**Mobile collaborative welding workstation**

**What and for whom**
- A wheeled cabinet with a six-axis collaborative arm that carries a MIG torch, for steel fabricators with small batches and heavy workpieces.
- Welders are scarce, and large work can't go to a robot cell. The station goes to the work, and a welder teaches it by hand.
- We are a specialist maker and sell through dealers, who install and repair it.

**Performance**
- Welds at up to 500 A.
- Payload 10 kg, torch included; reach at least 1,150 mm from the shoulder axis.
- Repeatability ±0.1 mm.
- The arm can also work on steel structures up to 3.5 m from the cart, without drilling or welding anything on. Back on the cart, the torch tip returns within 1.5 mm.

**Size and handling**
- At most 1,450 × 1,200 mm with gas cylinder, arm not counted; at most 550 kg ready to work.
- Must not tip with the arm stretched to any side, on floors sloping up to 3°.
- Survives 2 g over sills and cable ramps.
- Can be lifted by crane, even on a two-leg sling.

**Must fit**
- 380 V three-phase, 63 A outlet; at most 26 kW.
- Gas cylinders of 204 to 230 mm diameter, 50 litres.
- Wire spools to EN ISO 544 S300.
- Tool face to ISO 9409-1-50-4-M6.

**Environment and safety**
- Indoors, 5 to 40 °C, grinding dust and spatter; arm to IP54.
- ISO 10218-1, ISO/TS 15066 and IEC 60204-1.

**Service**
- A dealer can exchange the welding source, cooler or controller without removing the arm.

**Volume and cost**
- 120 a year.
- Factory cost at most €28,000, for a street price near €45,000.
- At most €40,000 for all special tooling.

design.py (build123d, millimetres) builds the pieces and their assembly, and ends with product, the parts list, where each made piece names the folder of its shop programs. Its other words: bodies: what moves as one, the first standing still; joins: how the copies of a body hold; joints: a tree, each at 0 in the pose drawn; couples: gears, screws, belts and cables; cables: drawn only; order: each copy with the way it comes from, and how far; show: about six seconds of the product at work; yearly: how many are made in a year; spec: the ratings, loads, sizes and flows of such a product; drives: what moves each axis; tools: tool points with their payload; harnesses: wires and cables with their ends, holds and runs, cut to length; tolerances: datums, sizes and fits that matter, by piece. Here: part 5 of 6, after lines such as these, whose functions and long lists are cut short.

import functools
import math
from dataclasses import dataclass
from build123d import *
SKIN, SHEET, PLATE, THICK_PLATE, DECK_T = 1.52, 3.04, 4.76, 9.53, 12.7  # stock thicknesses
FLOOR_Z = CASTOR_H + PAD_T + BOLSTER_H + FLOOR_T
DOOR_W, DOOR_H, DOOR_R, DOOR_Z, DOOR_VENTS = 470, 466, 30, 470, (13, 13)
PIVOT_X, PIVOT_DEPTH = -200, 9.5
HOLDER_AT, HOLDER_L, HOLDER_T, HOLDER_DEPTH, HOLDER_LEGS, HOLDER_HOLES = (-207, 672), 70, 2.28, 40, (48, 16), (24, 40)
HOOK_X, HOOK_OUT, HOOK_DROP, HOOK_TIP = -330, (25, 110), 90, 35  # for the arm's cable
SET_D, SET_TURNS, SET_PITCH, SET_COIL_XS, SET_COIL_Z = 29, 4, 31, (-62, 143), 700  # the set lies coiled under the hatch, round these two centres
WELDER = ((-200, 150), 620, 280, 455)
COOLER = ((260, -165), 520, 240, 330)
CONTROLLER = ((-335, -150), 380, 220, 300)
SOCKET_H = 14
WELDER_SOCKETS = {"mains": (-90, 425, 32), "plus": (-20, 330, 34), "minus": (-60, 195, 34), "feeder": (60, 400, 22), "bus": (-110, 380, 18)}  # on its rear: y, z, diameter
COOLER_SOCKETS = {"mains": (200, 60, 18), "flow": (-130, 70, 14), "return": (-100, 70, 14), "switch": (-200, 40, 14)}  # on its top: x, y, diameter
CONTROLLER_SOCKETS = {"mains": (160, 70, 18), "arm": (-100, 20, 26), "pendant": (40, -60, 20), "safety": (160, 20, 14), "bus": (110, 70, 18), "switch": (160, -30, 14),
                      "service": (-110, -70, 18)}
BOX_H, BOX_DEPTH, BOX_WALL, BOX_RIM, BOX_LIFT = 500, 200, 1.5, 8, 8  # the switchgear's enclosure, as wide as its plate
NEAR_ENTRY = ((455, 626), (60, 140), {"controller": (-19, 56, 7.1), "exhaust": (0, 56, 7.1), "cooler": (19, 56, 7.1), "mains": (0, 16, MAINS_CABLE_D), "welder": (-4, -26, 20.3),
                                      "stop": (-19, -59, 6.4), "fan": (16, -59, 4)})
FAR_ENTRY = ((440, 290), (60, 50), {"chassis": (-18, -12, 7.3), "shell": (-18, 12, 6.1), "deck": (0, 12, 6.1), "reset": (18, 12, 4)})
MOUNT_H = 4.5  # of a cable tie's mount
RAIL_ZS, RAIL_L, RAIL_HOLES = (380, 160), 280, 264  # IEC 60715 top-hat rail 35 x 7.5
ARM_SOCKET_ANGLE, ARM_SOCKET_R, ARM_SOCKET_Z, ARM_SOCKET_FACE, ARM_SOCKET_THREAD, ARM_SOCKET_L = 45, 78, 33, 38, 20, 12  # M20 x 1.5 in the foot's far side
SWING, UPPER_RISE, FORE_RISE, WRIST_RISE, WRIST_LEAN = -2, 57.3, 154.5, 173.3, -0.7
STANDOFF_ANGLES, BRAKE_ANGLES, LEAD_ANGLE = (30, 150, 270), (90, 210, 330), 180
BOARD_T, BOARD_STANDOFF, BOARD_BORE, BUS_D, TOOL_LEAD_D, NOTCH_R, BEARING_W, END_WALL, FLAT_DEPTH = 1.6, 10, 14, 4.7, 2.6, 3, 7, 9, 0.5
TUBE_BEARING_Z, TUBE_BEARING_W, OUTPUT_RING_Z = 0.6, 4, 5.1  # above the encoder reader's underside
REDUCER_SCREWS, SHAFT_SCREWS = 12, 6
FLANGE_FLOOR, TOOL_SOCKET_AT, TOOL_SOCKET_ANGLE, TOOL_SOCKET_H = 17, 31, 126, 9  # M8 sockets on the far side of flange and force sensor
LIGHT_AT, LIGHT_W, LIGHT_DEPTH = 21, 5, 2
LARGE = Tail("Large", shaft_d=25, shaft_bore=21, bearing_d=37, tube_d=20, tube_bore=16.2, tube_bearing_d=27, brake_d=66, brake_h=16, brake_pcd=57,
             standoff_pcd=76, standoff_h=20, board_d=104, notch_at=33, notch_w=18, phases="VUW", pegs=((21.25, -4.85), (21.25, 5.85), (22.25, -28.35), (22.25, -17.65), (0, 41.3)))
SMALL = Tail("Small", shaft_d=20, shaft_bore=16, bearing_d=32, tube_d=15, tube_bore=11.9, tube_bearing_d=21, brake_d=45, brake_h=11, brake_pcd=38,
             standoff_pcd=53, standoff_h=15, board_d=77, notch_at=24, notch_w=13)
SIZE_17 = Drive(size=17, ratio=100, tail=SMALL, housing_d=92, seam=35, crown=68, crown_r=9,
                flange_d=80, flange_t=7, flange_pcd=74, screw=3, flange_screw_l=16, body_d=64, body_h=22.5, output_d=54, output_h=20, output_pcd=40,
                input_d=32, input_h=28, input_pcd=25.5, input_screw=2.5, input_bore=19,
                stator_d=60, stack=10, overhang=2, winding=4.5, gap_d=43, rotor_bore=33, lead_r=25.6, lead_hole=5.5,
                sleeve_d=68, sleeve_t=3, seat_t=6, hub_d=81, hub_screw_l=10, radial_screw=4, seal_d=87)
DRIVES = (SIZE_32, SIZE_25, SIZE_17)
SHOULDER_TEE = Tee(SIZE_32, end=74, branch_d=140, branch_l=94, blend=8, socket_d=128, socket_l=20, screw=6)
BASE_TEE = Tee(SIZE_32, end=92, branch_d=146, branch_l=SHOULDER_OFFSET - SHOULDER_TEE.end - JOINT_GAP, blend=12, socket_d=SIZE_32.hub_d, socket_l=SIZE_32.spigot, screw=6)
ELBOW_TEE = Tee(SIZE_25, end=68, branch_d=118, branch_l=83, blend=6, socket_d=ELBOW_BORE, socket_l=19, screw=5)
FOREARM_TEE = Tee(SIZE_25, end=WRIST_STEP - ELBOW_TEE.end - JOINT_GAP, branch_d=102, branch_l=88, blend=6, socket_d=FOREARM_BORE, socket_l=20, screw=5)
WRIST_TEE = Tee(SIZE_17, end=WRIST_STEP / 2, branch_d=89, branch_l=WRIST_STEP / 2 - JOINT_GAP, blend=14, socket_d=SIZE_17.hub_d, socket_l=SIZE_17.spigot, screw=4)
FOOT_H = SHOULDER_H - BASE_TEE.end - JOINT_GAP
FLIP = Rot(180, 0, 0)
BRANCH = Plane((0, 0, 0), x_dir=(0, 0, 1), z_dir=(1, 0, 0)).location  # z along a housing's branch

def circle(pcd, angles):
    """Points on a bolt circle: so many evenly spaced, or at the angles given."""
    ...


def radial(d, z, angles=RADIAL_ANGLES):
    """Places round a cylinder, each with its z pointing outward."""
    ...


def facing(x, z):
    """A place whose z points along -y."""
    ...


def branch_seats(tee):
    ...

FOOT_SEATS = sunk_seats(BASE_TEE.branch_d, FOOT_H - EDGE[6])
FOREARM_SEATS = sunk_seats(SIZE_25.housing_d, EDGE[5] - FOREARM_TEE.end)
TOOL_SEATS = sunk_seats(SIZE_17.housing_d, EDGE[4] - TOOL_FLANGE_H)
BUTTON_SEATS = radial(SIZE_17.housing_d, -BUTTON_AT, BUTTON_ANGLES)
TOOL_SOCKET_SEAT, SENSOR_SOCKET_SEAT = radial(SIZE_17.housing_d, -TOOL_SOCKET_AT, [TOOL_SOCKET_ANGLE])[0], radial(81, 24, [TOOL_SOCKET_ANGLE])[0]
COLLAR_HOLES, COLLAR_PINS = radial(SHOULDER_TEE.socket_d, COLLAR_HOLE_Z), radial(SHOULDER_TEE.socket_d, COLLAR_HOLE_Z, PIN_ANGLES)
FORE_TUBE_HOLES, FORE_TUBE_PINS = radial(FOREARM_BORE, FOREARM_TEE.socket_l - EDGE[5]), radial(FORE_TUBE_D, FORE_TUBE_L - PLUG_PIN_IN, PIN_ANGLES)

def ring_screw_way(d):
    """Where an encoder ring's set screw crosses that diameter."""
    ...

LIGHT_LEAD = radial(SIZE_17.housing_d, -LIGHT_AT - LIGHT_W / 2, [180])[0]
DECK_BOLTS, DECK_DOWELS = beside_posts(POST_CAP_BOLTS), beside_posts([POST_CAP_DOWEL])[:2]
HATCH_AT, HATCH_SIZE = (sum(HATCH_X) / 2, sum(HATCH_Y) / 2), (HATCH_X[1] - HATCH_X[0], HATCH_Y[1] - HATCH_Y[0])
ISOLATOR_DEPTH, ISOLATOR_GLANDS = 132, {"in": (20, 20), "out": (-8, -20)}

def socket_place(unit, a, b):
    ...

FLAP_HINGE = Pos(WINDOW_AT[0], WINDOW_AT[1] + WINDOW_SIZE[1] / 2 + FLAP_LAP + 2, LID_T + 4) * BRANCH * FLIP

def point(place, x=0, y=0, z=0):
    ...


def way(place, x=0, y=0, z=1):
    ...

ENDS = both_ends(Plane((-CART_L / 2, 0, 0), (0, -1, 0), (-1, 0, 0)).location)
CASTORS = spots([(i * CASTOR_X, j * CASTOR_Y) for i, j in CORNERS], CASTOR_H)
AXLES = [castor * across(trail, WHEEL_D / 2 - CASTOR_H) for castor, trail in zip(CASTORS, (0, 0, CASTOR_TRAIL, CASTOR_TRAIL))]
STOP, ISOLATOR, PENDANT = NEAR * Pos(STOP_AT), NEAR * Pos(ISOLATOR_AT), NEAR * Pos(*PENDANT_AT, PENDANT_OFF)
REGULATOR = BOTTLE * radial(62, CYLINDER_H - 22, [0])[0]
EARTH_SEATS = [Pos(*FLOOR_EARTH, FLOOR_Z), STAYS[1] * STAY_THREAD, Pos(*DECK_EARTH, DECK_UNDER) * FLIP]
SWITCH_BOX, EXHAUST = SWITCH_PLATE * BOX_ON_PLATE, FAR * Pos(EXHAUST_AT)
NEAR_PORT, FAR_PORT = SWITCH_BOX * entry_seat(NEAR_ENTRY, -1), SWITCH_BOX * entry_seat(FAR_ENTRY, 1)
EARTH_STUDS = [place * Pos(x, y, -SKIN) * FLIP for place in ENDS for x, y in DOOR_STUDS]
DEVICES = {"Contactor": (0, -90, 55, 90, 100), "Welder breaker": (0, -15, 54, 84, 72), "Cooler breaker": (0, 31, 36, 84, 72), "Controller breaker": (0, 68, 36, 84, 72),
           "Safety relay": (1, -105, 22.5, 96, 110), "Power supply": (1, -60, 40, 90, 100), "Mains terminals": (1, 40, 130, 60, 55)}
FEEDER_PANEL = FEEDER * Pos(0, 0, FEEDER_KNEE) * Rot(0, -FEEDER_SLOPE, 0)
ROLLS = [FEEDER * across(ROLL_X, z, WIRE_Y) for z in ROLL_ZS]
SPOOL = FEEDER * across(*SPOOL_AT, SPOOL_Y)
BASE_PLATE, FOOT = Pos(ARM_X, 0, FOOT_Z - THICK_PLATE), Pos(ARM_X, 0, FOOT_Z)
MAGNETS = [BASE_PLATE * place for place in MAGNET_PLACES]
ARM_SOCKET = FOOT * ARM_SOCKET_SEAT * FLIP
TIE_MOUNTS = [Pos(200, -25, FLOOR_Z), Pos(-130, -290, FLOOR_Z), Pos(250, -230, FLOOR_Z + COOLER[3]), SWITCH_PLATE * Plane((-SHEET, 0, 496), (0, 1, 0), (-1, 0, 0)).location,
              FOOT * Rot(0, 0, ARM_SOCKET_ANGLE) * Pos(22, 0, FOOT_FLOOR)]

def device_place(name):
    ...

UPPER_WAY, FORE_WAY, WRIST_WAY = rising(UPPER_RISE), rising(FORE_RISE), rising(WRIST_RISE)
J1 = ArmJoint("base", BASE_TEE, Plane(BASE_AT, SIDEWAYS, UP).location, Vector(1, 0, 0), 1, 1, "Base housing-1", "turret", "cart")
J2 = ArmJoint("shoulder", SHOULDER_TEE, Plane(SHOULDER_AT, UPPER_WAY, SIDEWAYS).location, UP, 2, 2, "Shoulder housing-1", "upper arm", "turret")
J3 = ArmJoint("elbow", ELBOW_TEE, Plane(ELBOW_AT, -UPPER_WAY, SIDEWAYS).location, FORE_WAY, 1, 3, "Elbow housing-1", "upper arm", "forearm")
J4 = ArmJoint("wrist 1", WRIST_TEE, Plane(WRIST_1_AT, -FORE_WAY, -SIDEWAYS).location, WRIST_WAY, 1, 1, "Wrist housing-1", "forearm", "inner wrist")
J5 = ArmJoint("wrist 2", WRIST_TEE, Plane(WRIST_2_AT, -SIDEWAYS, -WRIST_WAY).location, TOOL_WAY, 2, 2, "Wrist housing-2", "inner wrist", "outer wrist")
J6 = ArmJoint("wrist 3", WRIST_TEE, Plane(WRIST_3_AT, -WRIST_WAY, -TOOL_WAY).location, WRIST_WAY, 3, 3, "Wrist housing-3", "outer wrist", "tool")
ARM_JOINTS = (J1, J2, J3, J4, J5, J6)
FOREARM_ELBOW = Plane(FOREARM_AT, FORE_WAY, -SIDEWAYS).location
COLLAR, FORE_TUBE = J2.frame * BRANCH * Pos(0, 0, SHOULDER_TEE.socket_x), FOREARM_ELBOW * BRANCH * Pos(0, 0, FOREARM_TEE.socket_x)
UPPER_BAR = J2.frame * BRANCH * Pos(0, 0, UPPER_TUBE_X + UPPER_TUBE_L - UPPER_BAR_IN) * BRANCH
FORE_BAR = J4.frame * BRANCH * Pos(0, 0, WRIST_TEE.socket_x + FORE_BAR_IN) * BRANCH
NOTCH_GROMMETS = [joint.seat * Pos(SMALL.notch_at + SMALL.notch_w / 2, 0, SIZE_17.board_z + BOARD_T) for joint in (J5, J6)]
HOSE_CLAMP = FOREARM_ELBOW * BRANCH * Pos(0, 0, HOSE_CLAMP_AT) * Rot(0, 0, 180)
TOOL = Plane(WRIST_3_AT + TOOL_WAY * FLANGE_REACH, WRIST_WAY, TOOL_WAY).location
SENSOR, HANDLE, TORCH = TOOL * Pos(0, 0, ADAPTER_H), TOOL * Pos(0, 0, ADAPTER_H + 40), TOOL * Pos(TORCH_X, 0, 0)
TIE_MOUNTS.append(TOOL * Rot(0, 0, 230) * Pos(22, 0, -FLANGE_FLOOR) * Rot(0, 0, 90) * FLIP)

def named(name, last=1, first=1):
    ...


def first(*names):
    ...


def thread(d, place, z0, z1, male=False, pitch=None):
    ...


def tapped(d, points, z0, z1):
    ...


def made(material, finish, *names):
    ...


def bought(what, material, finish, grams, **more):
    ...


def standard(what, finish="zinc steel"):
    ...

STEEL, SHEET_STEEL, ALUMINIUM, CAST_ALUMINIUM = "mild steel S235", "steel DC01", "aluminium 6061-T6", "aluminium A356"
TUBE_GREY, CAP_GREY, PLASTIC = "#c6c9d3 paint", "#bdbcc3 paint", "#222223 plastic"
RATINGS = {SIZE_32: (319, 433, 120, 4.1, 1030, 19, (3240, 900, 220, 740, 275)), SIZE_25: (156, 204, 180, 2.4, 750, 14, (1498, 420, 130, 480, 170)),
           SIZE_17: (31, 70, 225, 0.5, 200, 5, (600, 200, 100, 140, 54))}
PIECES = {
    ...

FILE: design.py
    "Plug pin": bought("slotted spring pin ISO 13337 5 x 12, light duty, 10.4 kN", "spring steel", TUBE_GREY, 0.7),
    "Deck dowel": standard("ISO2338 8x20", "steel"),
    "Foot dowel": standard("ISO2338 6x16", "steel"), "Flange dowel": standard("ISO2338 6x12", "steel"), "Clamp dowel": standard("ISO2338 4x20", "steel"),
}


def drive_pieces(drive):
    size, (_, peak, _, torque, watts, _, grams) = drive.size, RATINGS[drive]
    reducer = f"strain wave reducer, high-torque hollow unit {size} with crossed roller bearing, {drive.ratio} to 1, {peak} N m peak"
    motor = f"frameless torque motor {drive.stator_d} x {drive.stack}, 48 V {watts} W, {torque} N m"
    return {
        **made(ALUMINIUM, "aluminium", f"Motor sleeve {size}", f"Output hub {size}"),
        **made("steel C45", "blackened steel", f"Rotor shaft {size}"),
        **made("stainless steel 304", "stainless steel", f"Cable tube {size}"),
        **made("foam", "grey rubber", f"Cap gasket {size}"),  # closed-cell EPDM
        **made("ASA", CAP_GREY, f"Cap {size}"),
        f"Reducer housing {size}": bought(reducer, "alloy steel", "grey steel", grams[0]),
        f"Reducer output {size}": bought(reducer, "bearing steel", "bright steel", grams[1],
                                         threads=tapped(drive.screw, circle(drive.output_pcd, REDUCER_SCREWS), -drive.output_h, 2 * drive.screw + 1 - drive.output_h)),
        f"Wave generator {size}": bought(reducer, "alloy steel", "bright steel", grams[2],
                                         threads=tapped(drive.input_screw, circle(drive.input_pcd, SHAFT_SCREWS), drive.input_h, drive.input_h - 4.9)),
        f"Stator {size}": bought(motor, "electrical steel", "copper", grams[3]),
        f"Rotor {size}": bought(motor, "steel", "nickel", grams[4]),
        f"Lip seal {size}": bought(f"rotary lip seal {drive.hub_d} x {drive.seal_d} x 3", "rubber NBR", "black rubber", size / 6),
        f"Flange screw {size}": standard(f"ISO4762 M{drive.screw}x{drive.flange_screw_l}", "blackened steel"),
        f"Hub screw {size}": standard(f"ISO4762 M{drive.screw}x{drive.hub_screw_l}", "blackened steel"),
        f"Shaft screw {size}": standard(f"ISO4762 M{drive.input_screw}x{drive.shaft_screw_l}", "blackened steel"),
    }


def brake_pieces(name, tail, torque, grams):
    brake = f"spring-applied hollow-shaft brake {torque} N m, 48 V 6 W, bore {tail.brake_bore} with two flats"
    return {f"{name} brake": bought(brake, "steel", "blackened steel", grams), f"{name} brake disc": bought(brake, "steel", "grey steel", grams / 10)}


def encoder_ring(tail, bits, opening, grams):
    return bought(f"absolute magnetic encoder ring, {bits} bit, bore {opening}", "steel", "blackened steel", grams, threads=[thread(2, ring_screw_way(0), tail.ring_d / 2, opening / 2)])


def tail_pieces(tail, bearing, tube_bearing):
    name = tail.name
    thin = f"thin-section ball bearing {tube_bearing}, {tail.tube_d} x {tail.tube_bearing_d} x {TUBE_BEARING_W}"
    standoffs = {f"{name} {use} standoff": bought(f"brass board pillar M3, {h} high, with stud", "brass", "brass", round(0.2 * h, 1),
                                                  threads=[thread(3, Pos(), -6, 0, True), thread(3, Pos(), h, h - 6)])
                 for use, h in (("reader", tail.standoff_h), ("board", BOARD_STANDOFF))}
    return {
        **made("FR4", "green", f"{name} drive board"), **standoffs,
        f"{name} bearing outer ring": standard(bearing, "steel"), f"{name} bearing inner ring": standard(bearing, "steel"),
        f"{name} tube bearing outer ring": bought(thin, "bearing steel", "steel", 3), f"{name} tube bearing inner ring": bought(thin, "bearing steel", "steel", 2),
        f"{name} motor encoder ring": encoder_ring(tail, 17, tail.motor_ring_bore, 12), f"{name} output encoder ring": encoder_ring(tail, 19, tail.output_ring_bore, 22),
        f"{name} motor ring screw": standard("ISO4026 M2x4"), f"{name} output ring screw": standard("ISO4026 M2x4"),
        f"{name} encoder reader": bought(f"two-sided absolute encoder reader {tail.standoff_pcd} on a carrier with bearing seat, SPI, 3.3 V 0.2 W", "aluminium", "green plastic", 9),
        f"{name} bus grommet": bought(f"split cable grip grommet {BOARD_BORE} x {BUS_D}", "silicone", "black rubber", 1.5),
        f"{name} brake screw": standard("ISO4762 M3x12"), f"{name} board screw": standard("ISO7380 M3x6"),
    }


for size_of_drive in DRIVES:
    PIECES |= drive_pieces(size_of_drive)
PIECES |= tail_pieces(LARGE, "BEARING 6805", "6704-ZZ") | tail_pieces(SMALL, "BEARING 6804", "6702-ZZ")
PIECES |= brake_pieces("Large", LARGE, 4, 290) | brake_pieces("Elbow", LARGE, 2, 290) | brake_pieces("Small", SMALL, 0.8, 80)  # 480, 200 and 80 N m at the joint

BODIES = {
    "cart": [],
    "turret": named("Shoulder screw", 8),
    "upper arm": first("Upper arm collar", "Upper arm tube", "Upper tie bar", "Elbow band") + named("Collar screw", 8) + named("Collar pin", 4) + named("Upper tube screw", 8),
    "forearm": first("Forearm elbow", "Forearm tube", "Forearm band", "Forearm plug", "Forearm tie bar", "Hose clamp", "Hose clamp screw", "Hose ring cap", "Ring neck screw", "Ring ear screw")
    + named("Elbow screw", 8) + named("Forearm tube screw", 8) + named("Plug pin", 4) + named("Wrist screw", 8),
    "inner wrist": named("Wrist screw", 16, 9) + ["Notch grommet-1"],
    "outer wrist": named("Wrist screw", 24, 17) + ["Notch grommet-2"],
    "tool": first("Tool flange", "Tool socket", "Light ring", "Tool adapter", "Flange dowel", "Torch bracket", "Torch clamp", "Pinch screw", "Key screw", "Force sensor", "Teaching handle", "Enabling pad",
                  "Torch body", "Torch nut", "Torch neck", "Gas nozzle", "Contact tip") + named("Tool flange screw", 8) + named("Wrist button", 2) + named("Adapter screw", 4)
    + named("Bracket screw", 2) + named("Clamp screw", 2) + named("Clamp dowel", 2) + named("Sensor screw", 4) + named("Teaching button", 2) + ["Tie mount-6"],
    "spool": first("Spool hub", "Spool retainer", "Spool", "Wire coil"),
    "feed roll": ["Feed roll-1"], "pressure roll": ["Feed roll-2"], "stop head": ["Stop head-1"], "isolator knob": ["Isolator knob-1"], "breaker flap": ["Breaker flap-1"],
}
JOINS = [
    *[["Floor-1", other, "weld"] for other in named("Rim", 2) + named("Bolster", 2) + named("Post", 4)],  # MIG stitch welds
    *[[f"Post-{k}", f"Post cap-{k}", "weld"] for k in (1, 2, 3, 4)],
    *[[f"Bolster-{(k + 1) // 2}", f"Castor pad-{k}", "weld"] for k in (1, 2, 3, 4)],
    *[[post, "Cable rail-1", "weld"] for post in named("Post", 4, 3)],
    *[[stay, other, "weld"] for stay in named("Cradle stay", 2) for other in ["Far skin-1", *named("Shell ring", 2)]],
    *[[mount, under, "glue"] for mount, under in zip(named("Tie mount", 6), first("Floor", "Floor", "Cooler", "Switch plate", "Foot", "Tool flange"))],
    ["Upper tie bar-1", "Upper arm tube-1", "glue"], ["Forearm tie bar-1", "Forearm plug-1", "glue"],
    *[[skin, shell_ring, "weld"] for skin in named("End skin", 2) + first("Near skin", "Far skin") for shell_ring in named("Shell ring", 2)],  # TIG, from inside
    ["Near skin-1", "Panel frame-1", "weld"],
    *[["Far skin-1", cradle, "weld"] for cradle in named("Cylinder cradle", 2)],
    *[["Deck-1", other, "weld"] for other in named("Deck skirt", 2) + named("Deck beam", 2) + named("Coil stirrup", 2)],
    *[[f"Deck dowel-{k}", f"Post cap-{k}", "press"] for k in (1, 2)],
    ["Hatch-1", "Deck-1", "rests"], ["Hatch grommet-1", "Hatch-1", "glue"], *[[foot, "Deck-1", "rests"] for foot in named("Feeder foot", 4)],
    *[["Deck skirt-1", hanger, "weld"] for hanger in named("Lead hanger", 2)], ["Deck skirt-2", "Cable hook-1", "weld"],
    *[[cheek, other, "weld"] for cheek in first("Near cheek", "Far cheek") for other in first("Feeder tray", "Feeder front", "Feeder panel", "Feeder bar")],
    *[[f"{name}-1", f"Rail-{device[0] + 1}", "clamp"] for name, device in DEVICES.items()],
    ["Name plate-1", "Door-1", "glue"], ["Pendant-1", "Pendant holder-1", "rests"], ["Gas cylinder-1", "Floor-1", "rests"],
    *[[dowel, "Base plate-1", "press"] for dowel in named("Foot dowel", 2)],
    ["Upper arm collar-1", "Upper arm tube-1", "glue"], *[[pin, "Upper arm collar-1", "press"] for pin in named("Collar pin", 4)],
    ["Forearm plug-1", "Forearm tube-1", "glue"], *[[pin, "Forearm plug-1", "press"] for pin in named("Plug pin", 4)], ["Hose clamp-1", "Forearm tube-1", "clamp"],
    *[[button, "Tool flange-1", "glue"] for button in named("Wrist button", 2)], ["Flange dowel-1", "Tool flange-1", "press"],
    *[[dowel, "Torch clamp-1", "press"] for dowel in named("Clamp dowel", 2)],
    ["Torch clamp-1", "Torch body-1", "clamp"],
]


def hinge(name, on, moves, place, **more):
    return {"name": name, "type": "hinge", "on": on, "moves": moves, "at": point(place), "axis": way(place), **more}


POSE = {"base": (SWING, 360), "shoulder": (UPPER_RISE - 90, 360), "elbow": (FORE_RISE - UPPER_RISE, 160), "wrist 1": (FORE_RISE - WRIST_RISE, 360),
        "wrist 2": (90 - WRIST_LEAN, 360), "wrist 3": (0, 360)}
JOINTS, COUPLES, MOTORS = [], [], []
for j in ARM_JOINTS:
    angle, limit = POSE[j.name]
    inner, outer = (j.hub_body, j.housing_body) if j in (J1, J2) else (j.housing_body, j.hub_body)
    rotor_body = j.name + " rotor"
    BODIES[j.housing_body] += [j.housing, *map(j.part, ("Reducer housing", "Motor sleeve", "Stator", "Lip seal", "Cap gasket", "Cap")), *j.parts("Flange screw", REDUCER_SCREWS),
                               *map(j.tail_part, ("bearing outer ring", "tube bearing outer ring", "encoder reader", "drive board")), j.grommet, j.brake[0],
                               *[copy for name in ("brake screw", "reader standoff", "board standoff", "board screw") for copy in j.tail_parts(name)]]
    BODIES[j.hub_body] += [*map(j.part, ("Reducer output", "Output hub", "Cable tube")), *j.parts("Hub screw", REDUCER_SCREWS),
                           *map(j.tail_part, ("tube bearing inner ring", "output encoder ring", "output ring screw"))]
    BODIES[rotor_body] = [*map(j.part, ("Wave generator", "Rotor shaft", "Rotor")), *j.parts("Shaft screw", SHAFT_SCREWS),
                          *map(j.tail_part, ("bearing inner ring", "motor encoder ring", "motor ring screw")), j.brake[1]]
    JOINS += [[j.part("Stator"), j.part("Motor sleeve"), "glue"], [j.part("Rotor"), j.part("Rotor shaft"), "glue"], [j.part("Cable tube"), j.part("Output hub"), "press"],
              [j.tail_part("bearing outer ring"), j.part("Motor sleeve"), "glue"], [j.tail_part("bearing inner ring"), j.part("Rotor shaft"), "press"],
              [j.tail_part("tube bearing outer ring"), j.tail_part("encoder reader"), "glue"], [j.tail_part("tube bearing inner ring"), j.part("Cable tube"), "press"],
              [j.part("Lip seal"), j.housing, "press"], [j.part("Cap gasket"), j.housing, "glue"], [j.part("Cap"), j.housing, "snap"]]
    JOINTS += [hinge(j.name, inner, outer, j.seat, range=[round(-limit - angle, 1), round(limit - angle, 1)]), hinge(rotor_body, j.housing_body, rotor_body, j.seat)]
    COUPLES.append({"follows": rotor_body, "drive": j.name, "ratio": j.drive.ratio * (1 if j in (J1, J2) else -1),
                    "between": [j.part("Wave generator"), j.part("Reducer output")], "unit": True})
    MOTORS.append({"joint": j.name, "by": [j.part("Stator"), j.part("Rotor")], **dict(zip(("rated", "peak", "speed"), RATINGS[j.drive])), "brake": True})

for k, (name, end) in enumerate(zip(("front door", "rear door"), ENDS), 1):
    BODIES[name] = [f"Door-{k}", f"Door handle-{k}", *named("Pivot lug", 2 * k, 2 * k - 1), *named("Door handle screw", 2 * k, 2 * k - 1),
                    f"Earth stud-{2 * k - 1}", f"Earth nut-{2 * k - 1}"]
    JOINS += [[f"Door catch-{k}", f"End skin-{k}", "glue"], [f"Earth stud-{2 * k - 1}", f"Door-{k}", "weld"], [f"Earth stud-{2 * k}", f"End skin-{k}", "weld"]]
    JOINS += [[f"Pivot {half}-{n}", f"{sheet}-{k}", "weld"] for half, sheet in (("pin", "End skin"), ("lug", "Door")) for n in (2 * k - 1, 2 * k)]
    JOINTS.append(hinge(name, "cart", name, end * Pos(0, DOOR_Z) * facing(PIVOT_X, -PIVOT_DEPTH), range=[0, 118]))  # a magnetic catch keeps it shut
BODIES["front door"].append("Name plate-1")
for k, side in enumerate(("near", "far"), 1):
    BODIES |= {f"{side} front wheel": [f"Front tyre-{k}", f"Front wheel hub-{k}"], f"{side} fork": [f"Swivel fork-{k}"],
               f"{side} rear wheel": [f"Rear tyre-{k}", f"Rear wheel hub-{k}"]}
    JOINTS += [hinge(f"{side} front wheel", "cart", f"{side} front wheel", AXLES[k - 1]), hinge(f"{side} fork", "cart", f"{side} fork", CASTORS[k + 1]),
               hinge(f"{side} rear wheel", f"{side} fork", f"{side} rear wheel", AXLES[k + 1])]
for k, magnet_place in enumerate(MAGNETS, 1):
    BODIES[f"magnet switch {k}"] = [f"Magnet spindle-{k}", f"Magnet handle-{k}"]
    JOINS += [[f"Magnet-{k}", "Deck-1", "magnet"], [f"Magnet handle-{k}", f"Magnet spindle-{k}", "press"]]
    JOINTS.append(hinge(f"magnet switch {k}", "cart", f"magnet switch {k}", magnet_place, range=[0, 180], holds_by=[f"Magnet-{k}", f"Magnet spindle-{k}"]))
JOINTS += [
    hinge("spool", "cart", "spool", SPOOL, holds_by=first("Spool spindle", "Spool hub")),
    hinge("wire feed", "cart", "feed roll", ROLLS[0]),
    hinge("pressure roll", "cart", "pressure roll", ROLLS[1]),  # the wire turns it, and the bought drive's sprung arm presses it down
    hinge("isolator", "cart", "isolator knob", ISOLATOR, range=[0, 90], holds_by=first("Isolator plate", "Isolator knob")),
    hinge("breaker flap", "cart", "breaker flap", SWITCH_BOX * Pos(0, 0, BOX_DEPTH) * FLAP_HINGE, range=[0, 110], holds_by="hand"),
    {"name": "stop", "type": "slide", "on": "cart", "moves": "stop head", "at": point(STOP), "axis": way(STOP, z=-1), "range": [0, 5]},
]
MOTORS.append({"joint": "wire feed", "by": first("Feed motor", "Feed roll"), "rated": 4, "peak": 8, "speed": 960, "brake": False})

# ---------------------------------------------------------------- Order of assembly
ABOVE, BELOW, FROM_NEAR, FROM_FAR = [0, 0, 1], [0, 0, -1], [0, -1, 0], [0, 1, 0]


def put(names, direction=None, travel=40, **more):
    step = {"put": [names] if isinstance(names, str) else names, **more}
    return step | {"from": direction, "travel": travel} if direction else step


def group(name, *steps):
    return {"group": name, "steps": list(steps)}


def screw_round(name, place, places, start=1):
    return [put(f"{name}-{start + k}", way(place * seat), 30) for k, seat in enumerate(places)]


def joint_steps(j):
    """A joint is built on the bench. Its bearing is pressed on by the inner ring, with the wave generator on a mandrel, and the sleeve slides over it.
    With the output ring's set screw undone, the hub draws out again and frees seal and cartridge."""
    rear, front, aside, part, tail = way(j.frame), way(j.frame, z=-1), way(j.frame, -1, 0, 0), j.part, j.tail_part
    return [
        group(j.name + " shaft", put(part("Rotor shaft")), put(part("Rotor"), rear, 80)),
        group(j.name + " sleeve", put(part("Motor sleeve")), put(part("Stator"), front, 90)),
        group(j.name + " hub", put(part("Output hub")), put(part("Cable tube"), rear, 30)),
        group(j.name + " reader", put(tail("encoder reader")), put([tail("tube bearing outer ring"), tail("tube bearing inner ring")], rear, 15)),
        group(j.name + " board", put(tail("drive board")), put(j.grommet, rear, 25),
              *[put(f"Notch grommet-{j.nth - 1}", way(j.frame, 1, 0, 0), 20)] * (j in (J5, J6))),
        group(j.name + " cartridge", put([part("Reducer housing"), part("Reducer output"), part("Wave generator")]), put(f"@{j.name} shaft", rear, 20),
              put(j.parts("Shaft screw", SHAFT_SCREWS), rear, 75), put([tail("bearing outer ring"), tail("bearing inner ring")], rear, 40),
              put(f"@{j.name} sleeve", rear, 115), put(j.brake, rear, 30), put(j.tail_parts("brake screw"), rear, 30),
              put(tail("motor encoder ring"), rear, 15), put(tail("motor ring screw"), aside, 10), put(j.tail_parts("reader standoff"), rear, 30)),
        group(j.name + " joint", put(j.housing), put(f"@{j.name} cartridge", front, 150), put(j.parts("Flange screw", REDUCER_SCREWS), front, 45), put(part("Lip seal"), front, 20),
              put(f"@{j.name} hub", front, 160), put(j.parts("Hub screw", REDUCER_SCREWS), front, 30), put(f"@{j.name} reader", rear, 50),
              put(j.tail_parts("board standoff"), rear, 50), put(tail("output encoder ring"), rear, 50), put(tail("output ring screw"), aside, 12),
              put(f"@{j.name} board", rear, 50), put(j.tail_parts("board screw"), rear, 50)),
    ]


def door_steps(k):
    end, pair = ENDS[k - 1], (2 * k - 1, 2 * k)
    return [*[put([f"Pivot pin-{n}", f"Pivot lug-{n}"], way(end, z=-1)) for n in pair], put(f"Door-{k}", way(end))]


def door_fittings(k):
    end = ENDS[k - 1]
    return [put(f"Door handle-{k}", way(end)), put(named("Door handle screw", 2 * k, 2 * k - 1), way(end, z=-1), 15), put(f"Door catch-{k}", path=[[80 * v for v in way(end, z=-1)], [0, 0, 400]]),
            *[put(named(name, 2 * k, 2 * k - 1), way(end, z=-1), 15) for name in ("Earth stud", "Earth nut")]]


TOOL_OUT, TOOL_SIDE = way(TOOL), way(TOOL, 0, -1, 0)
ORDER = [
    put("Floor-1"), put("Rim-1", BELOW), put("Rim-2", BELOW), put(named("Bolster", 2), BELOW), put(named("Castor pad", 4), BELOW),
    put(named("Post", 4), ABOVE), put(named("Post cap", 4), ABOVE), put("Cable rail-1", [1, 0, 0], 80), put(named("Deck dowel", 2), ABOVE),
    *[put([f"{name}-{k}" for name in unit], BELOW) for k in (1, 2)
      for unit in (("Fixed castor", "Front tyre", "Front wheel hub"), ("Swivel plate", "Swivel fork", "Rear tyre", "Rear wheel hub"))],
    put(named("Castor screw", 16), BELOW, 13),
    *[put(f"{unit}-1", path=[[0, 0, 10], [inward, 0, 0], [0, 0, 700]]) for unit, inward in (("Welder", 60), ("Cooler", -60), ("Controller", 60))],
    put(named("Unit screw", 12), ABOVE, 500), put(named("Tie mount", 3), ABOVE, 700),
    *[group(f"rail {k + 1}", put(f"Rail-{k + 1}"), put([f"{name}-1" for name, device in DEVICES.items() if device[0] == k], FROM_FAR, RAIL_L + 20)) for k in (0, 1)],
    group("switchgear", put("Switch plate-1"), put("Switch box-1", [1, 0, 0]), put("@rail 1", [1, 0, 0], BOX_DEPTH), put("@rail 2", [1, 0, 0], BOX_DEPTH),
          put(named("Rail screw", 4), [1, 0, 0], BOX_DEPTH + 20), put(named("Rail nut", 4) + ["Tie mount-4"], [-1, 0, 0]),
          put("Near cable entry-1", FROM_NEAR), put("Far cable entry-1", FROM_FAR)),
    put("@switchgear", ABOVE, 700), put(named("Switch plate screw", 3), ABOVE, 700), put("Earth screw-1", ABOVE, 700),
    group("shell", put("Shell ring-1"), put("End skin-1", [-1, 0, 0], 120), put("End skin-2", [1, 0, 0], 120), put("Shell ring-2", ABOVE), put("Near skin-1", FROM_NEAR),
          put("Far skin-1", FROM_FAR), put("Panel frame-1", FROM_FAR), put(named("Cylinder cradle", 2), FROM_FAR), put(named("Cradle stay", 2), FROM_NEAR, 60),
          *door_steps(1), *door_steps(2), put("Earth screw-2", [1, 0, 0]),
          *door_fittings(1), *door_fittings(2), put("Name plate-1", [-1, 0, 0]),
          put(first("Stop collar", "Stop head"), FROM_NEAR), put("Stop contacts-1", FROM_FAR), put(first("Isolator plate", "Isolator knob"), FROM_NEAR),
          put("Isolator contacts-1", FROM_FAR), put("Service socket-1", FROM_NEAR), put(named("Service screw", 4), FROM_NEAR), put(named("Service nut", 4), FROM_FAR),
          put("Filter fan-1", FROM_NEAR, 60), put(named("Fan screw", 4), FROM_FAR), put("Entry plate-1", FROM_NEAR), put(named("Entry screw", 4), FROM_FAR),
          put("Entry grommet-1", FROM_NEAR), put("Mains gland-1", FROM_FAR), put("Gland nut-1", FROM_NEAR), put("Lead gland-1", FROM_FAR), put("Lead gland nut-1", FROM_NEAR),
          put(["Lead grommet-2", *first("Arm gland", "Reset button", "Exhaust fan")], FROM_FAR),
          put(first("Arm gland nut", "Reset nut") + named("Exhaust screw", 4), path=[[0, -60, 0], [0, 0, 400]])),
    put("@shell", ABOVE, 700), put(named("Shell screw", 8), BELOW), put(first("Switch box lid", "Breaker flap"), path=[[8, 0, 0], [0, 0, 700]]), put(named("Lid screw", 4), path=[[25, 0, 0], [0, -30, 0], [0, 0, 700]]),
    group("deck", put("Deck-1"), put(named("Deck beam", 2), BELOW), put("Deck skirt-1", BELOW, 60), put("Deck skirt-2", BELOW, 60), put(named("Lead hanger", 2), [1, 0, 0]),
          put("Cable hook-1", FROM_FAR), put(named("Coil stirrup", 2), BELOW), put(named("Docking pin", 2), ABOVE), put(named("Docking pin screw", 2), BELOW, 70),
          put(named("Grip", 2), ABOVE), put(named("Push handle support", 2) + ["Push handle tube-1"], ABOVE), put(named("Grip screw", 6), BELOW, 70), put("Earth screw-3", BELOW, 70)),
    put("@deck", ABOVE, 200), put(named("Lifting eye", 4), ABOVE),
    *[put(named("Deck bolt", 2 * k, 2 * k - 1), path=[[0, 0, -50], [0, HATCH_AT[1] - y, 0], [-x, 0, 0], [0, 0, 200]]) for k, (x, y) in enumerate(DECK_BOLTS[::2], 1)],  # tightened through the doors
    put("Lead clip-1", path=[[0, 30, 0], [0, 0, 200]]), put("Lead clip screw-1", path=[[0, 60, 0], [0, 0, 200]]),
    group("wire drive", put(first("Wire drive", "Feed motor") + named("Feed roll", 2)), put(named("Feed motor screw", 3), FROM_NEAR), put("Torch connector-1", [-1, 0, 0]),
          put("Current nut-1", FROM_FAR, 20)),
    group("feeder", put("Far cheek-1"), put(first("Feeder tray", "Feeder panel", "Feeder bar"), FROM_NEAR), put("Feeder front-1", [-1, 0, 0]), put("Near cheek-1", FROM_NEAR),
          put(named("Blind plug", 2), [-1, 0, 0]), put(first("Inch button", "Gas button"), way(FEEDER_PANEL)), put(named("Button nut", 2), way(FEEDER_PANEL, z=-1), 25),
          put("Gas valve-1", [1, 0, 0], 420), put(named("Valve screw", 2), path=[[0, 0, 15], [420, 0, 0]]),
          put(named("Water coupling", 2), FROM_FAR), put(named("Coupling nut", 2), FROM_NEAR, 25), put("Drive insulator-1", [1, 0, 0], 420),
          put("@wire drive", [1, 0, 0], 420), put(named("Insulating bush", 2), ABOVE, 10), put(named("Wire drive screw", 2), ABOVE, 22), put("Torch plug-1", [-1, 0, 0], 100),
          put(first("Spool spindle", "Spool hub"), FROM_NEAR), put("Spindle screw-1", FROM_FAR), put(named("Feeder foot", 4), BELOW)),
    put("@feeder", ABOVE, 60), put("Lead clip-2", FROM_FAR), put("Lead clip screw-2", FROM_FAR),
    put(first("Spool", "Wire coil"), FROM_NEAR, 150), put("Spool retainer-1", FROM_NEAR),
    put("Gas cylinder-1", FROM_FAR, 260), put(named("Cylinder gate", 2), FROM_FAR, 150), put(named("Gate screw", 4), ABOVE), put(named("Gate nut", 4), BELOW),
    put("Gas regulator-1", way(REGULATOR)),
    group("hatch", put("Hatch-1"), put("Hatch grommet-1", [1, 0, 0], 170), put(named("Hatch peg", 5), BELOW), put(named("Hatch screw", 5) + ["Hatch knob-1"], ABOVE), put("Hatch nut-1", BELOW)),
    put("@hatch", ABOVE),
    group("magnetic base", put("Base plate-1"), *[put([f"Magnet-{k}", f"Magnet spindle-{k}"], BELOW) for k in (1, 2, 3)], put(named("Magnet screw", 12), ABOVE),
          put(named("Foot dowel", 2), ABOVE)),
    put("@magnetic base", ABOVE),
    group("foot", put("Foot-1"), put("Arm socket-1", way(ARM_SOCKET, z=-1)), put("Tie mount-5", ABOVE, FOOT_H)),
    put("@foot", ABOVE, 60), put(named("Foot bolt", 4), ABOVE, 90),
    *[step for j in ARM_JOINTS for step in joint_steps(j)],
    put("@base joint", ABOVE), *screw_round("Foot screw", FOOT, FOOT_SEATS), put("Foot band-1", in_place="wound"), put(named("Magnet handle", 3), ABOVE, 20),
    put("@shoulder joint", way(J2.frame)), *screw_round("Shoulder screw", J1.frame, branch_seats(BASE_TEE)),

    group("upper link", put("Upper arm collar-1"), put("Upper arm tube-1", list(UPPER_WAY)), *screw_round("Collar pin", COLLAR, COLLAR_PINS)),
    put("@upper link", list(UPPER_WAY)), *screw_round("Collar screw", J2.frame, branch_seats(SHOULDER_TEE)),
    put("Upper tie bar-1", way(UPPER_BAR), 120), group("plug", put("Forearm plug-1"), put("Forearm tie bar-1", way(FORE_BAR), 90)),
    put("@elbow joint", list(UPPER_WAY)), *screw_round("Upper tube screw", J3.frame, branch_seats(ELBOW_TEE)), put("Elbow band-1", in_place="wound"),
    put("Forearm elbow-1", way(FOREARM_ELBOW)), *screw_round("Elbow screw", FOREARM_ELBOW, FOREARM_SEATS),
    put("Forearm tube-1", list(FORE_WAY)), *screw_round("Forearm tube screw", FOREARM_ELBOW, branch_seats(FOREARM_TEE)), put("Forearm band-1", list(FORE_WAY), 450),
    put("Hose clamp-1", list(FORE_WAY), 250), put("Hose clamp screw-1", way(HOSE_CLAMP, 1, 0, 0)), put("@plug", list(FORE_WAY)), *screw_round("Plug pin", FORE_TUBE, FORE_TUBE_PINS),
    *[step for k, j in enumerate((J4, J5, J6))
      for step in (put(f"@{j.name} joint", way(j.frame, -1, 0, 0)), *screw_round("Wrist screw", j.frame, branch_seats(WRIST_TEE), 8 * k + 1))],
    group("flange", put("Tool flange-1"), put("Light ring-1", in_place="wound"), *screw_round("Wrist button", TOOL, BUTTON_SEATS),
          put("Tool socket-1", way(TOOL * TOOL_SOCKET_SEAT)), put("Tie mount-6", way(TOOL, z=-1)), put("Flange dowel-1", TOOL_OUT)),
    put("@flange", TOOL_OUT), *screw_round("Tool flange screw", TOOL, TOOL_SEATS),
    group("torch holder", put("Torch clamp-1"), put(named("Clamp dowel", 2), TOOL_SIDE), put("Torch bracket-1", TOOL_SIDE, 60), put(named("Clamp screw", 2), TOOL_SIDE)),
    put("Tool adapter-1", TOOL_OUT), put(named("Adapter screw", 4), TOOL_OUT, 60), put("@torch holder", TOOL_OUT), put(named("Bracket screw", 2), TOOL_OUT),
    put(first("Force sensor", "Teaching handle", "Enabling pad") + named("Teaching button", 2), TOOL_OUT), put(named("Sensor screw", 4), TOOL_OUT, 150),
    put("Torch body-1", way(TOOL, z=-1), 70), put("Key screw-1", TOOL_SIDE), put("Pinch screw-1", way(TOOL, 1, 0, 0), 60),
    put(first("Torch nut", "Torch neck", "Gas nozzle", "Contact tip"), TOOL_OUT),
    put("Hose ring cap-1", way(HOSE_CLAMP, 1, 0, 0)), put(first("Ring neck screw", "Ring ear screw"), way(HOSE_CLAMP, 1, 0, 0)),
    *[put(j.part(name), way(j.frame), 70) for j in ARM_JOINTS for name in ("Cap gasket", "Cap")],
    put("Side panel-1", FROM_NEAR, 10), put(named("Panel screw", 8), FROM_NEAR), put("Lead grommet-1", FROM_NEAR),
    put("Pendant holder-1", FROM_NEAR), put(named("Holder screw", 2), FROM_NEAR, 60),
    put(first("Pendant", "Pendant screen", "Pendant stop", "Pendant button", "Pendant key"), path=[[0, 0, HOLDER_LEGS[1] - 0.5], [0, -50, 0]]),
]

# 3 x 380 V, 42 A, from a 63 A outlet: mains cable, isolator, terminals in the switch box; from there by a C50 breaker and the contactor to the welder (37 A).
# Earth: from the terminals to each unit, and to a screw of its own on chassis, shell and deck; a strap bonds each door to the shell.
# 39 V, 500 A, from the welder: welding lead, torch connector on the insulated wire drive, torch hose and contact tip; back by the work lead. Both leads have 95 mm2.
# 220 V: by a C6 breaker to the cooler (2 A) and the exhaust fan, and by a C10 breaker to the controller (5 A) and the 24 V supply.
#   The units lose 3.8 kW; the fan draws 1000 m3/h in through doors and side panel, and the air warms by 11 K.
# 24 V, 2.5 A, from that supply: filter fan, safety relay and contactor coil. Each of the relay's channels runs through the cabinet's stop button
#   and, by the controller's stop output, the pendant's. Either button drops the contactor and the controller's safety input; the controller
#   ramps the arm to rest (stop category 1), then cuts the 48 V, and the brakes fall in. The reset button works through the contactor's mirror contact.
#   After a stop or without mains, the pendant's key lets the controller's battery lift one brake at a time.
# 48 V, 20 A, from the controller, whose electronic fuse guards the bus and whose planner keeps the six axes within it (the shoulder alone at its
#   rated torque turns at 100 degrees a second). Arm cable and bus carry 20 A right to the last board. CAN runs as a screened twisted pair;
#   its screen has a pin of its own in every plug, passes each board with an RC link to ground, and is earthed at the controller.
#   Each board feeds its motor (J3), brake (J4) and two encoders (J5); the last also light ring, buttons and, behind a 0.5 A fuse, the tool socket (J6).
# 24 V, 4 A, from the welder: feeder cable to feed motor, gas valve and the two buttons.
# Water: from the cooler to two couplings in the feeder's far cheek, and by the torch plug's tails into the torch hose.
# Welding lead, feeder cable, gas and water run in one sleeve, 5 m between its clips, so that the feeder follows the arm onto the work.
FREE_LENGTHS = {
    **{f"{j.name.capitalize()} {user}": [lengths[j.drive.tail is SMALL]] for j in ARM_JOINTS for user, *lengths in (("motor", 100, 107), ("brake", 57, 57), ("encoders", 57, 47))},
    "Base bus": [50, 420, 42], "Shoulder bus": [41, 390, 42], "Upper arm bus": [570, 85], "Forearm bus": [42, 700, 122], "Wrist 1 bus": [43, 330, 47],
    "Wrist 2 bus": [43, 330, 47], "Tool flange": [50, 330, 45, 75, 45, 60], "Force sensor": [95], "Mains": [350, 335, 275], "Switched mains": [226, 25, 430],
    "Chassis earth": [175, 275], "Shell earth": [165, 255], "Deck earth": [215, 655], "Front door earth": [140], "Rear door earth": [140], "Welder breaker": [145],
    "Cooler breaker": [155], "Controller breaker": [148], "Contactor": [180], "Welder supply": [450, 25, 300, 510], "Cooler supply": [205, 25, 274, 675],
    "Exhaust supply": [250, 380, 25, 284, 745], "Controller supply": [770, 25, 292, 575], "Low voltage supply": [700], "Relay supply": [75], "Contactor coil": [125],
    "Stop chain": [125, 315, 70, 360, 330, 205, 455], "Reset": [180, 530, 175, 330], "Fan": [250, 550, 535, 295], "Welder bus": [655], "Flow switch": [330],
    "Service outlet": [150], "Arm cable": [590, 195, 1100, 1100, 1100, 1100, 555], "Pendant cable": [455, 485, 725, 670], "Work lead": [350, 202], "Torch flow": [84], "Torch return": [84],
    "Gas to torch": [125], "Lead set": [385, 390, 280, 300, 2105, 746, *[587] * 6, 745, 330, 170, 295, 305, 305, 80, 150, 135, 52, 80],
}


def harness(name, after, ends, runs, holds=None, **conductors):
    """Each run gets its free lengths, one after every end or hold that it leaves."""
    lengths = iter(FREE_LENGTHS.get(name, ()))

    def measured(via):
        return [item for stop in via[:-1] for item in ([stop, next(lengths, 0)] if isinstance(stop, str) else [stop])] + via[-1:]

    runs = [run | {"via": measured(run["via"])} if isinstance(run, dict) else measured(run) for run in runs]
    return {"name": name, "after": after, "ends": ends, "holds": holds or {}, "runs": runs, **conductors}


def pin_to_pin(a, b, cores, first_pin=1):
    return [[net, f"{a}.{k + first_pin}", f"{b}.{k + 1}", size, amps] for k, (net, size, amps) in enumerate(cores)]


def lead(name, after, a, b, via, cores, holds=None, **cover):
    return harness(name, after, {"a": a, "b": b}, [{"via": ["a", *via, "b"], **cover}], holds, wires=pin_to_pin("a", "b", cores))


def ready_made(name, after, a, b, via, kind, d, holds=None, **more):
    return harness(name, after, {"a": a, "b": b}, [["a", *via, "b"]], holds, cables=[{"kind": kind, "d": d, "from": "a", "to": "b", **more}])


def end(copy, by, place, **more):
    """Wires leave along the place's z, in a row along its y."""
    return {"on": copy, "by": by, "at": point(place), "out": way(place), "row": way(place, 0, 1, 0), **more}


def socket(j, ref, **more):
    return {"board": j.tail_part("drive board"), "ref": ref, "keyed": "by reach and label", **more}


def over_board(j, *points):
    return [point(j.seat, x, y, j.drive.board_z + BOARD_T + z) for x, y, z in points]


def joint_leads(j):
    drive, tail, large, after = j.drive, j.drive.tail, j.drive.tail is LARGE, j.tail_parts("board screw")[0]
    size, amps, title = {32: "AWG14", 25: "AWG16", 17: "AWG20"}[drive.size], RATINGS[drive][5], j.name.capitalize()
    motor_way = [(-43, 3, -2), (-42, 9, 9), (-39, 24, 10), (-32, 37, 7)] if large else [(-31, 3, -3), (-28, 7, 14), (-20, 17, 23), (-8, 27, 25)]
    brake_way = [(-42, -7, -13), (-46, -4, 0), (-45, -6, 12), (-43, -11, 15)] if large else [(-30, -6, -14), (-34, -3, 0), (-33, -4, 11), (-31, -8, 15)]
    encoder_way = [(-33, -2, -10), (-36.5, -2, 0), (-35, -1, 11), (-30, 0, 15)] if large else [(-25, -2, -10), (-27, -2, 0), (-26, -1, 11), (-22, 0, 15)]
    return [
        lead(f"{title} motor", after, end(j.part("Stator"), "lead", j.seat * Pos(-drive.lead_r, 0, drive.stack_top + drive.winding)), socket(j, "J3", fitted_in_place=True),
             [point(j.seat, -drive.lead_r, 0, drive.brake_z + 2), *over_board(j, *motor_way)],
             [(phase, f"{size} PTFE {PHASE_COLOURS[phase]}", amps) for phase in tail.phases]),
        lead(f"{title} brake", after, end(j.brake[0], "lead", j.seat * radial(tail.brake_d, drive.brake_z + tail.brake_h - 3, [196])[0]), socket(j, "J4"),
             over_board(j, *brake_way), [("+48V", "AWG26 PTFE red", 0.13), ("BRAKE", "AWG26 PTFE blue", 0.13)]),
        lead(f"{title} encoders", after, end(j.tail_part("encoder reader"), "lead", j.seat * radial(tail.shaft_d + 20, drive.reader_z + BOARD_T / 2, [185])[0]), socket(j, "J5"),
             over_board(j, *encoder_way), [(net, f"AWG30 PTFE {colour}", 0.06) for net, colour in ENCODER_CORES]),
    ]


def tied(copy, place, **more):
    """A cable tie; the bundle runs along the place's x."""
    return {"tie": copy, "at": point(place), "along": way(place, 1, 0, 0), **more}


def gripped(copy, place):
    """A gland or grommet; the bundle runs along the place's z."""
    return {"by": copy, "at": point(place), "along": way(place)}


def up_the_shaft(j):
    """From the hub to the grommet in the board, and on to the socket J1."""
    bend = [(0, -2, 9), (0, -9, 12.5), (0, -17, 8), (3, -22, 5)] if j.drive.tail is LARGE else [(0, 0, 16), (0.5, -8, 24.5)]
    return [point(j.seat, z=j.drive.hub_end + 2), point(j.seat, z=j.drive.input_h), "grommet", *over_board(j, *bend)]


def out_of_the_branch(j):
    """From the socket J2 through the board's notch and past the motor; a bus that twists beyond the branch is held on the way."""
    bend = [(40, 0, 1), (42, 2, -9)] if j.drive.tail is LARGE else [(23, -1, 24.5), (30, 0, 16)] + [(31, 0, -4)] * (j is J4)
    return [*over_board(j, *bend), *["branch"] * (j in (J1, J5, J6)), point(j.seat, j.drive.stator_d / 2 + 8, 26 * (j is J1), j.drive.brake_z + 1)]


def in_grommet(j):
    return {"grommet": gripped(j.grommet, j.seat * Pos(0, 0, j.drive.board_z + BOARD_T))}


def on_pillar(j):
    x, y = circle(j.drive.tail.standoff_pcd, STANDOFF_ANGLES)[0]
    return {"branch": tied(j.tail_parts("reader standoff")[0], j.seat * Pos(x + 6.5, y, j.drive.reader_z - 8) * Rot(0, 0, 90) * Rot(0, 35, 0), after=f"@{j.name} joint")}


def can_pair(a, b, pins_a, pins_b):
    return {"kind": "1x2x0.05 screened twisted pair, FEP torsion robot cable", "d": PAIR_D, "from": a, "to": b,
            "cores": [[net, str(m), str(n), colour, amps] for (net, colour, amps), m, n in zip(PAIR_CORES, pins_a, pins_b)]}


def bus(name, after, a, b, via, holds, **cover):
    """Fine-stranded wires and the pair lie loose side by side, so that each takes the twist alone. They are tied on both sides of the joint
    while it stands at the middle of its range, with a slack loop behind the hub: a full turn twists them by 1100 degrees a metre at most."""
    pins = [BUS_PINS.index(net) + 1 for net, _, _ in PAIR_CORES]
    return harness(f"{name} bus", after, {"a": a, "b": b}, [{"via": ["a", *via, "b"], **cover}], holds, cables=[can_pair("a", "b", pins, pins)],
                   wires=[[net, f"a.{k}", f"b.{k}", f"AWG20 PTFE flex {POLE_COLOURS[net]}", BUS_AMPS / 4] for k, net in enumerate(BUS_PINS, 1) if net in POLE_COLOURS])


def slack_loop(place, *turn):
    """Points round a joint's axis, which is the place's z: angle, radius, height."""
    return [point(place * Rot(0, 0, angle), r, 0, z) for angle, r, z in turn]


def shaft_socket(j):
    return socket(j, "J1", fitted_in_place=True)


PHASE_COLOURS, BUS_AMPS = {"U": "red", "V": "white", "W": "black"}, 20
ENCODER_CORES = [("+3V3", "red"), ("GND", "black"), ("SCK", "yellow"), ("MISO", "green"), ("CS1", "white"), ("CS2", "blue")]
BUS_PINS, POLE_COLOURS = [*["+48V"] * 4, "SCREEN", "CANH", *["GND"] * 4, "SCREEN", "CANL"], {"+48V": "red", "GND": "black"}
TOOL_PINS = ["+12V", "RING", "KEY1", "KEY2", "GND", "TOOL", "GND", "SCREEN", "CANH", "CANL"]
PAIR_D, PAIR_CORES = 1.4, [("CANH", "yellow", 0.05), ("CANL", "green", 0.05), ("SCREEN", "grey", 0)]
BASE_LOOP = [(235, 25, 14), (280, 42, 17), (340, 42, 23), (40, 38, 32), (100, 34, 36), (160, 23, 38), (200, 8, 43)]
SHOULDER_LOOP = [(-70, 34, 60), (-125, 36, 64), (-180, 32, 66), (-235, 34, 65), (-290, 32, 62), (-345, 26, 60), (-20, 11, 60)]
WRIST_LOOP = [(25, 21, 32), (60, 25, 36), (95, 29, 40), (140, 30, 42), (180, 30, 43), (220, 30, 43), (270, 29, 43), (320, 27, 44), (10, 23, 44), (55, 15, 41), (75, 5, 42)]
FLANGE_LOOP = [(70, 8, -28), (110, 22, -29), (170, 27, -31), (230, 27, -31), (290, 27, -27), (350, 28, -23), (50, 28, -21), (110, 28, -21), (170, 26, -21)]
HARNESSES = [
    *[one for j in ARM_JOINTS for one in joint_leads(j)],
    bus("Base", "@base joint", end("Arm socket-1", "lead", ARM_SOCKET * Pos(0, 0, ARM_SOCKET_L)), shaft_socket(J1), ["floor", *slack_loop(FOOT, *BASE_LOOP), *up_the_shaft(J1)],
        {"floor": tied("Tie mount-5", TIE_MOUNTS[4] * Pos(0, 0, MOUNT_H + 3), after="Tie mount-5")} | in_grommet(J1)),
    bus("Shoulder", "@shoulder joint", socket(J1, "J2"), shaft_socket(J2), out_of_the_branch(J1)[:-1] + slack_loop(J1.frame * BRANCH, *SHOULDER_LOOP) + up_the_shaft(J2),
        on_pillar(J1) | in_grommet(J2)),
    bus("Upper arm", "@elbow joint", socket(J2, "J2"), socket(J3, "J2", fitted_in_place=True),
        [*out_of_the_branch(J2), *[point(J2.frame, x, 0, z) for x, z in ((62, 20), (78, 12))], point(UPPER_BAR, -40, 5, -14), "mouth", *out_of_the_branch(J3)[::-1]],
        {"mouth": tied("Upper tie bar-1", UPPER_BAR * Pos(0, 4.8, 10) * BRANCH, after="Upper tie bar-1")}, cover="braid"),  # it crosses no joint
    bus("Forearm", "@wrist 1 joint", shaft_socket(J3), socket(J4, "J2", fitted_in_place=True),
        [*up_the_shaft(J3)[::-1], point(FOREARM_ELBOW, 15, 0, 0), point(FORE_BAR, 35, 5, -17), "mouth", *out_of_the_branch(J4)[::-1]],
        in_grommet(J3) | {"mouth": tied("Forearm tie bar-1", FORE_BAR * Pos(0, 4.8, 0) * BRANCH, after="@plug")}),
    *[bus(inner.name.capitalize(), f"@{outer.name} joint", shaft_socket(inner), socket(outer, "J2", fitted_in_place=True),
          (out_of_the_branch(outer)[:-1] + slack_loop(outer.frame * BRANCH, *WRIST_LOOP) + up_the_shaft(inner))[::-1],
          in_grommet(inner) | {"branch": gripped(f"Notch grommet-{k + 1}", NOTCH_GROMMETS[k])}) for k, (inner, outer) in enumerate(((J4, J5), (J5, J6)))],
    harness("Tool flange", "@flange",
            {"board": socket(J6, "J6", fitted_in_place=True), "ring": end("Light ring-1", "lead", TOOL * LIGHT_LEAD * Pos(0, 0, -LIGHT_DEPTH) * FLIP),
             "socket": end("Tool socket-1", "solder", TOOL * TOOL_SOCKET_SEAT * Pos(0, 0, -8) * FLIP, pitch=1.5, after="Flange dowel-1"),
             **{f"key{k}": end(f"Wrist button-{k}", "solder", TOOL * seat * Pos(0, 0, -10) * FLIP, pitch=2, after="Flange dowel-1") for k, seat in enumerate(BUTTON_SEATS, 1)}},
            [["board", *over_board(J6, (16, -16, 17), (7, -9, 18), (1, -1, 12)), "grommet", point(J6.seat, z=SIZE_17.hub_end + 2), *slack_loop(TOOL, *FLANGE_LOOP), "floor"],
             *[["floor", user] for user in ("ring", "socket", "key1", "key2")]],
            in_grommet(J6) | {"floor": tied("Tie mount-6", TIE_MOUNTS[5] * Pos(0, 0, MOUNT_H + TOOL_LEAD_D / 2), after="Flange dowel-1")},
            cables=[can_pair("board", "socket", (9, 10, 8), (2, 4, 5))],
            wires=[*pin_to_pin("board", "ring", [("+12V", "AWG30 PTFE flex red", 0.09), ("RING", "AWG30 PTFE flex blue", 0.09)]),
                   *[[f"KEY{k}", f"board.{k + 2}", f"key{k}.1", "AWG30 PTFE flex white", 0.01] for k in (1, 2)],
                   *[["GND", a, b, "AWG30 PTFE flex black", 0.01] for a, b in (("board.5", "key1.2"), ("key1.2", "key2.2"))],
                   ["TOOL", "board.6", "socket.1", "AWG28 PTFE flex red", 0.5], ["GND", "board.7", "socket.3", "AWG28 PTFE flex black", 0.5]]),
    ready_made("Force sensor", "Sensor screw-1", end("Tool socket-1", "M8 4", TOOL * TOOL_SOCKET_SEAT * Pos(0, 0, TOOL_SOCKET_H), exit=TOOL_OUT),
               end("Force sensor-1", "M8 4", SENSOR * SENSOR_SOCKET_SEAT * Pos(0, 0, TOOL_SOCKET_H), exit=way(TOOL, z=-1)), [], "screened CAN cable", 4.5, amps=0.07),
]

TOP, BOTTOM, BEFORE_DECK = 1, -1, "Shell screw-1"


def terminal(name, side, along=0, pitch=17.5, back=35):
    _, _, _, height, depth = DEVICES[name]
    return end(f"{name}-1", "ferrule", device_place(name) * Pos(along, side * height / 2, depth - back) * Rot(-90 * side, 0, -90), pitch=pitch)


def unit_socket(name, use, by, **more):
    unit, sockets = {"Welder": (WELDER, WELDER_SOCKETS), "Cooler": (COOLER, COOLER_SOCKETS), "Controller": (CONTROLLER, CONTROLLER_SOCKETS)}[name]
    return end(f"{name}-1", by, Pos(*unit[0], FLOOR_Z) * socket_place(unit, *sockets[use][:2]) * Pos(0, 0, SOCKET_H), **more)


def isolator_gland(use):
    return end("Isolator contacts-1", "screw", ISOLATOR * Pos(*ISOLATOR_GLANDS[use], -SKIN - ISOLATOR_DEPTH) * FLIP)


def single_phase(net, amps):
    return [(net, "1.5 mm2 flex brown", amps), ("N", "1.5 mm2 flex blue", amps)]


def on_mount(k, d):
    return tied(f"Tie mount-{k}", TIE_MOUNTS[k - 1] * Pos(0, 0, MOUNT_H + d / 2))


def in_entry(use):
    """The hold where a cable passes the switch box's wall."""
    for copy, port, cables in (("Near cable entry-1", NEAR_PORT, NEAR_ENTRY[2]), ("Far cable entry-1", FAR_PORT, FAR_ENTRY[2])):
        if use in cables:
            return {"entry": gripped(copy, port * Pos(cables[use][:2]))}


def power_cable(name, use, kind, unit, via, branches, holds=None):
    """A cable from a unit into the switch box. Its jacket ends inside, and each branch of cores goes on to its terminal."""
    x, y, d = NEAR_ENTRY[2][use]
    cores = [(f"t{n}.{pin}", *core) for n, (_, _, branch) in enumerate(branches) for pin, core in enumerate(branch, 1)]
    return harness(name, BEFORE_DECK, {"unit": unit, "jacket": {"by": "strip", "at": point(NEAR_PORT, x, y, -25), "along": FROM_FAR}, **{f"t{n}": branch[0] for n, branch in enumerate(branches)}},
                   [["unit", *via, "entry", "jacket"], *[{"via": ["jacket", *branch[1], f"t{n}"], **({} if n else {"cover": "ties"})} for n, branch in enumerate(branches)]],
                   in_entry(use) | (holds or {}),
                   cables=[{"kind": kind, "d": d, "from": "unit", "to": "jacket", "cores": [[net, str(k), str(k), size.split()[-1], amps] for k, (_, net, size, amps) in enumerate(cores, 1)]}],
                   wires=[[net, f"jacket.{k}", to, size, amps] for k, (to, net, size, amps) in enumerate(cores, 1)])


def lug(copy, size, seat, out):
    return {"on": copy, "by": f"ring M{size}", "at": point(seat), "out": out, "row": way(seat)}


def earth(mm2):
    return [("PE", f"{mm2} mm2 flex green-yellow", 0)]


def earth_lead(use, after, k, along, out, via, mm2):
    return lead(f"{use.capitalize()} earth", after, terminal("Mains terminals", BOTTOM, along) | {"after": "@switchgear"}, lug(f"Earth screw-{k}", 6, EARTH_SEATS[k - 1], out), via,
                earth(mm2), in_entry(use))


def door_strap(name, k):
    a, b = (lug(f"Earth stud-{n}", 6, EARTH_STUDS[n - 1] * Pos(0, 0, 0.8), out) for n, out in ((2 * k - 1, ABOVE), (2 * k, BELOW)))
    return lead(f"{name} door earth", f"Earth nut-{2 * k}", a, b, [point(ENDS[k - 1], -170, 680, -35)], earth(6))


def three_phase(amps):
    return [(f"L{k}", f"16 mm2 flex {colour}", amps) for k, colour in enumerate(("brown", "black", "grey"), 1)]


def coil_turn(k):
    """One turn of the arm's cable under its hook, up to the next strap."""
    (w, h), y = COIL_SIZE, COIL_TOP.Y - k * COIL_PITCH
    return [*[[HOOK_X + w / 2 * math.sin(math.radians(a)), y - COIL_PITCH * a / 360, COIL_TOP.Z - h / 2 * (1 - math.cos(math.radians(a)))] for a in range(45, 360, 45)], f"strap{k + 1}"]


def set_bend(x, side, z, rise):
    """Half a turn of the lead set's coil, at its front or rear end."""
    return [[x + side * SET_R * math.sin(math.radians(a)), HATCH_AT[1] + side * SET_R * math.cos(math.radians(a)), z + rise * a / 180] for a in range(30, 180, 30)]


def set_turn(k):
    """One layer of that coil: round the front to the far strap, and up round the rear to the next near one."""
    z = SET_COIL_Z + k * SET_PITCH
    return [*set_bend(SET_COIL_XS[0], -1, z, 0), f"far{k}"] + [*set_bend(SET_COIL_XS[1], 1, z, SET_PITCH), f"near{k + 1}"] * (k < SET_TURNS - 1)
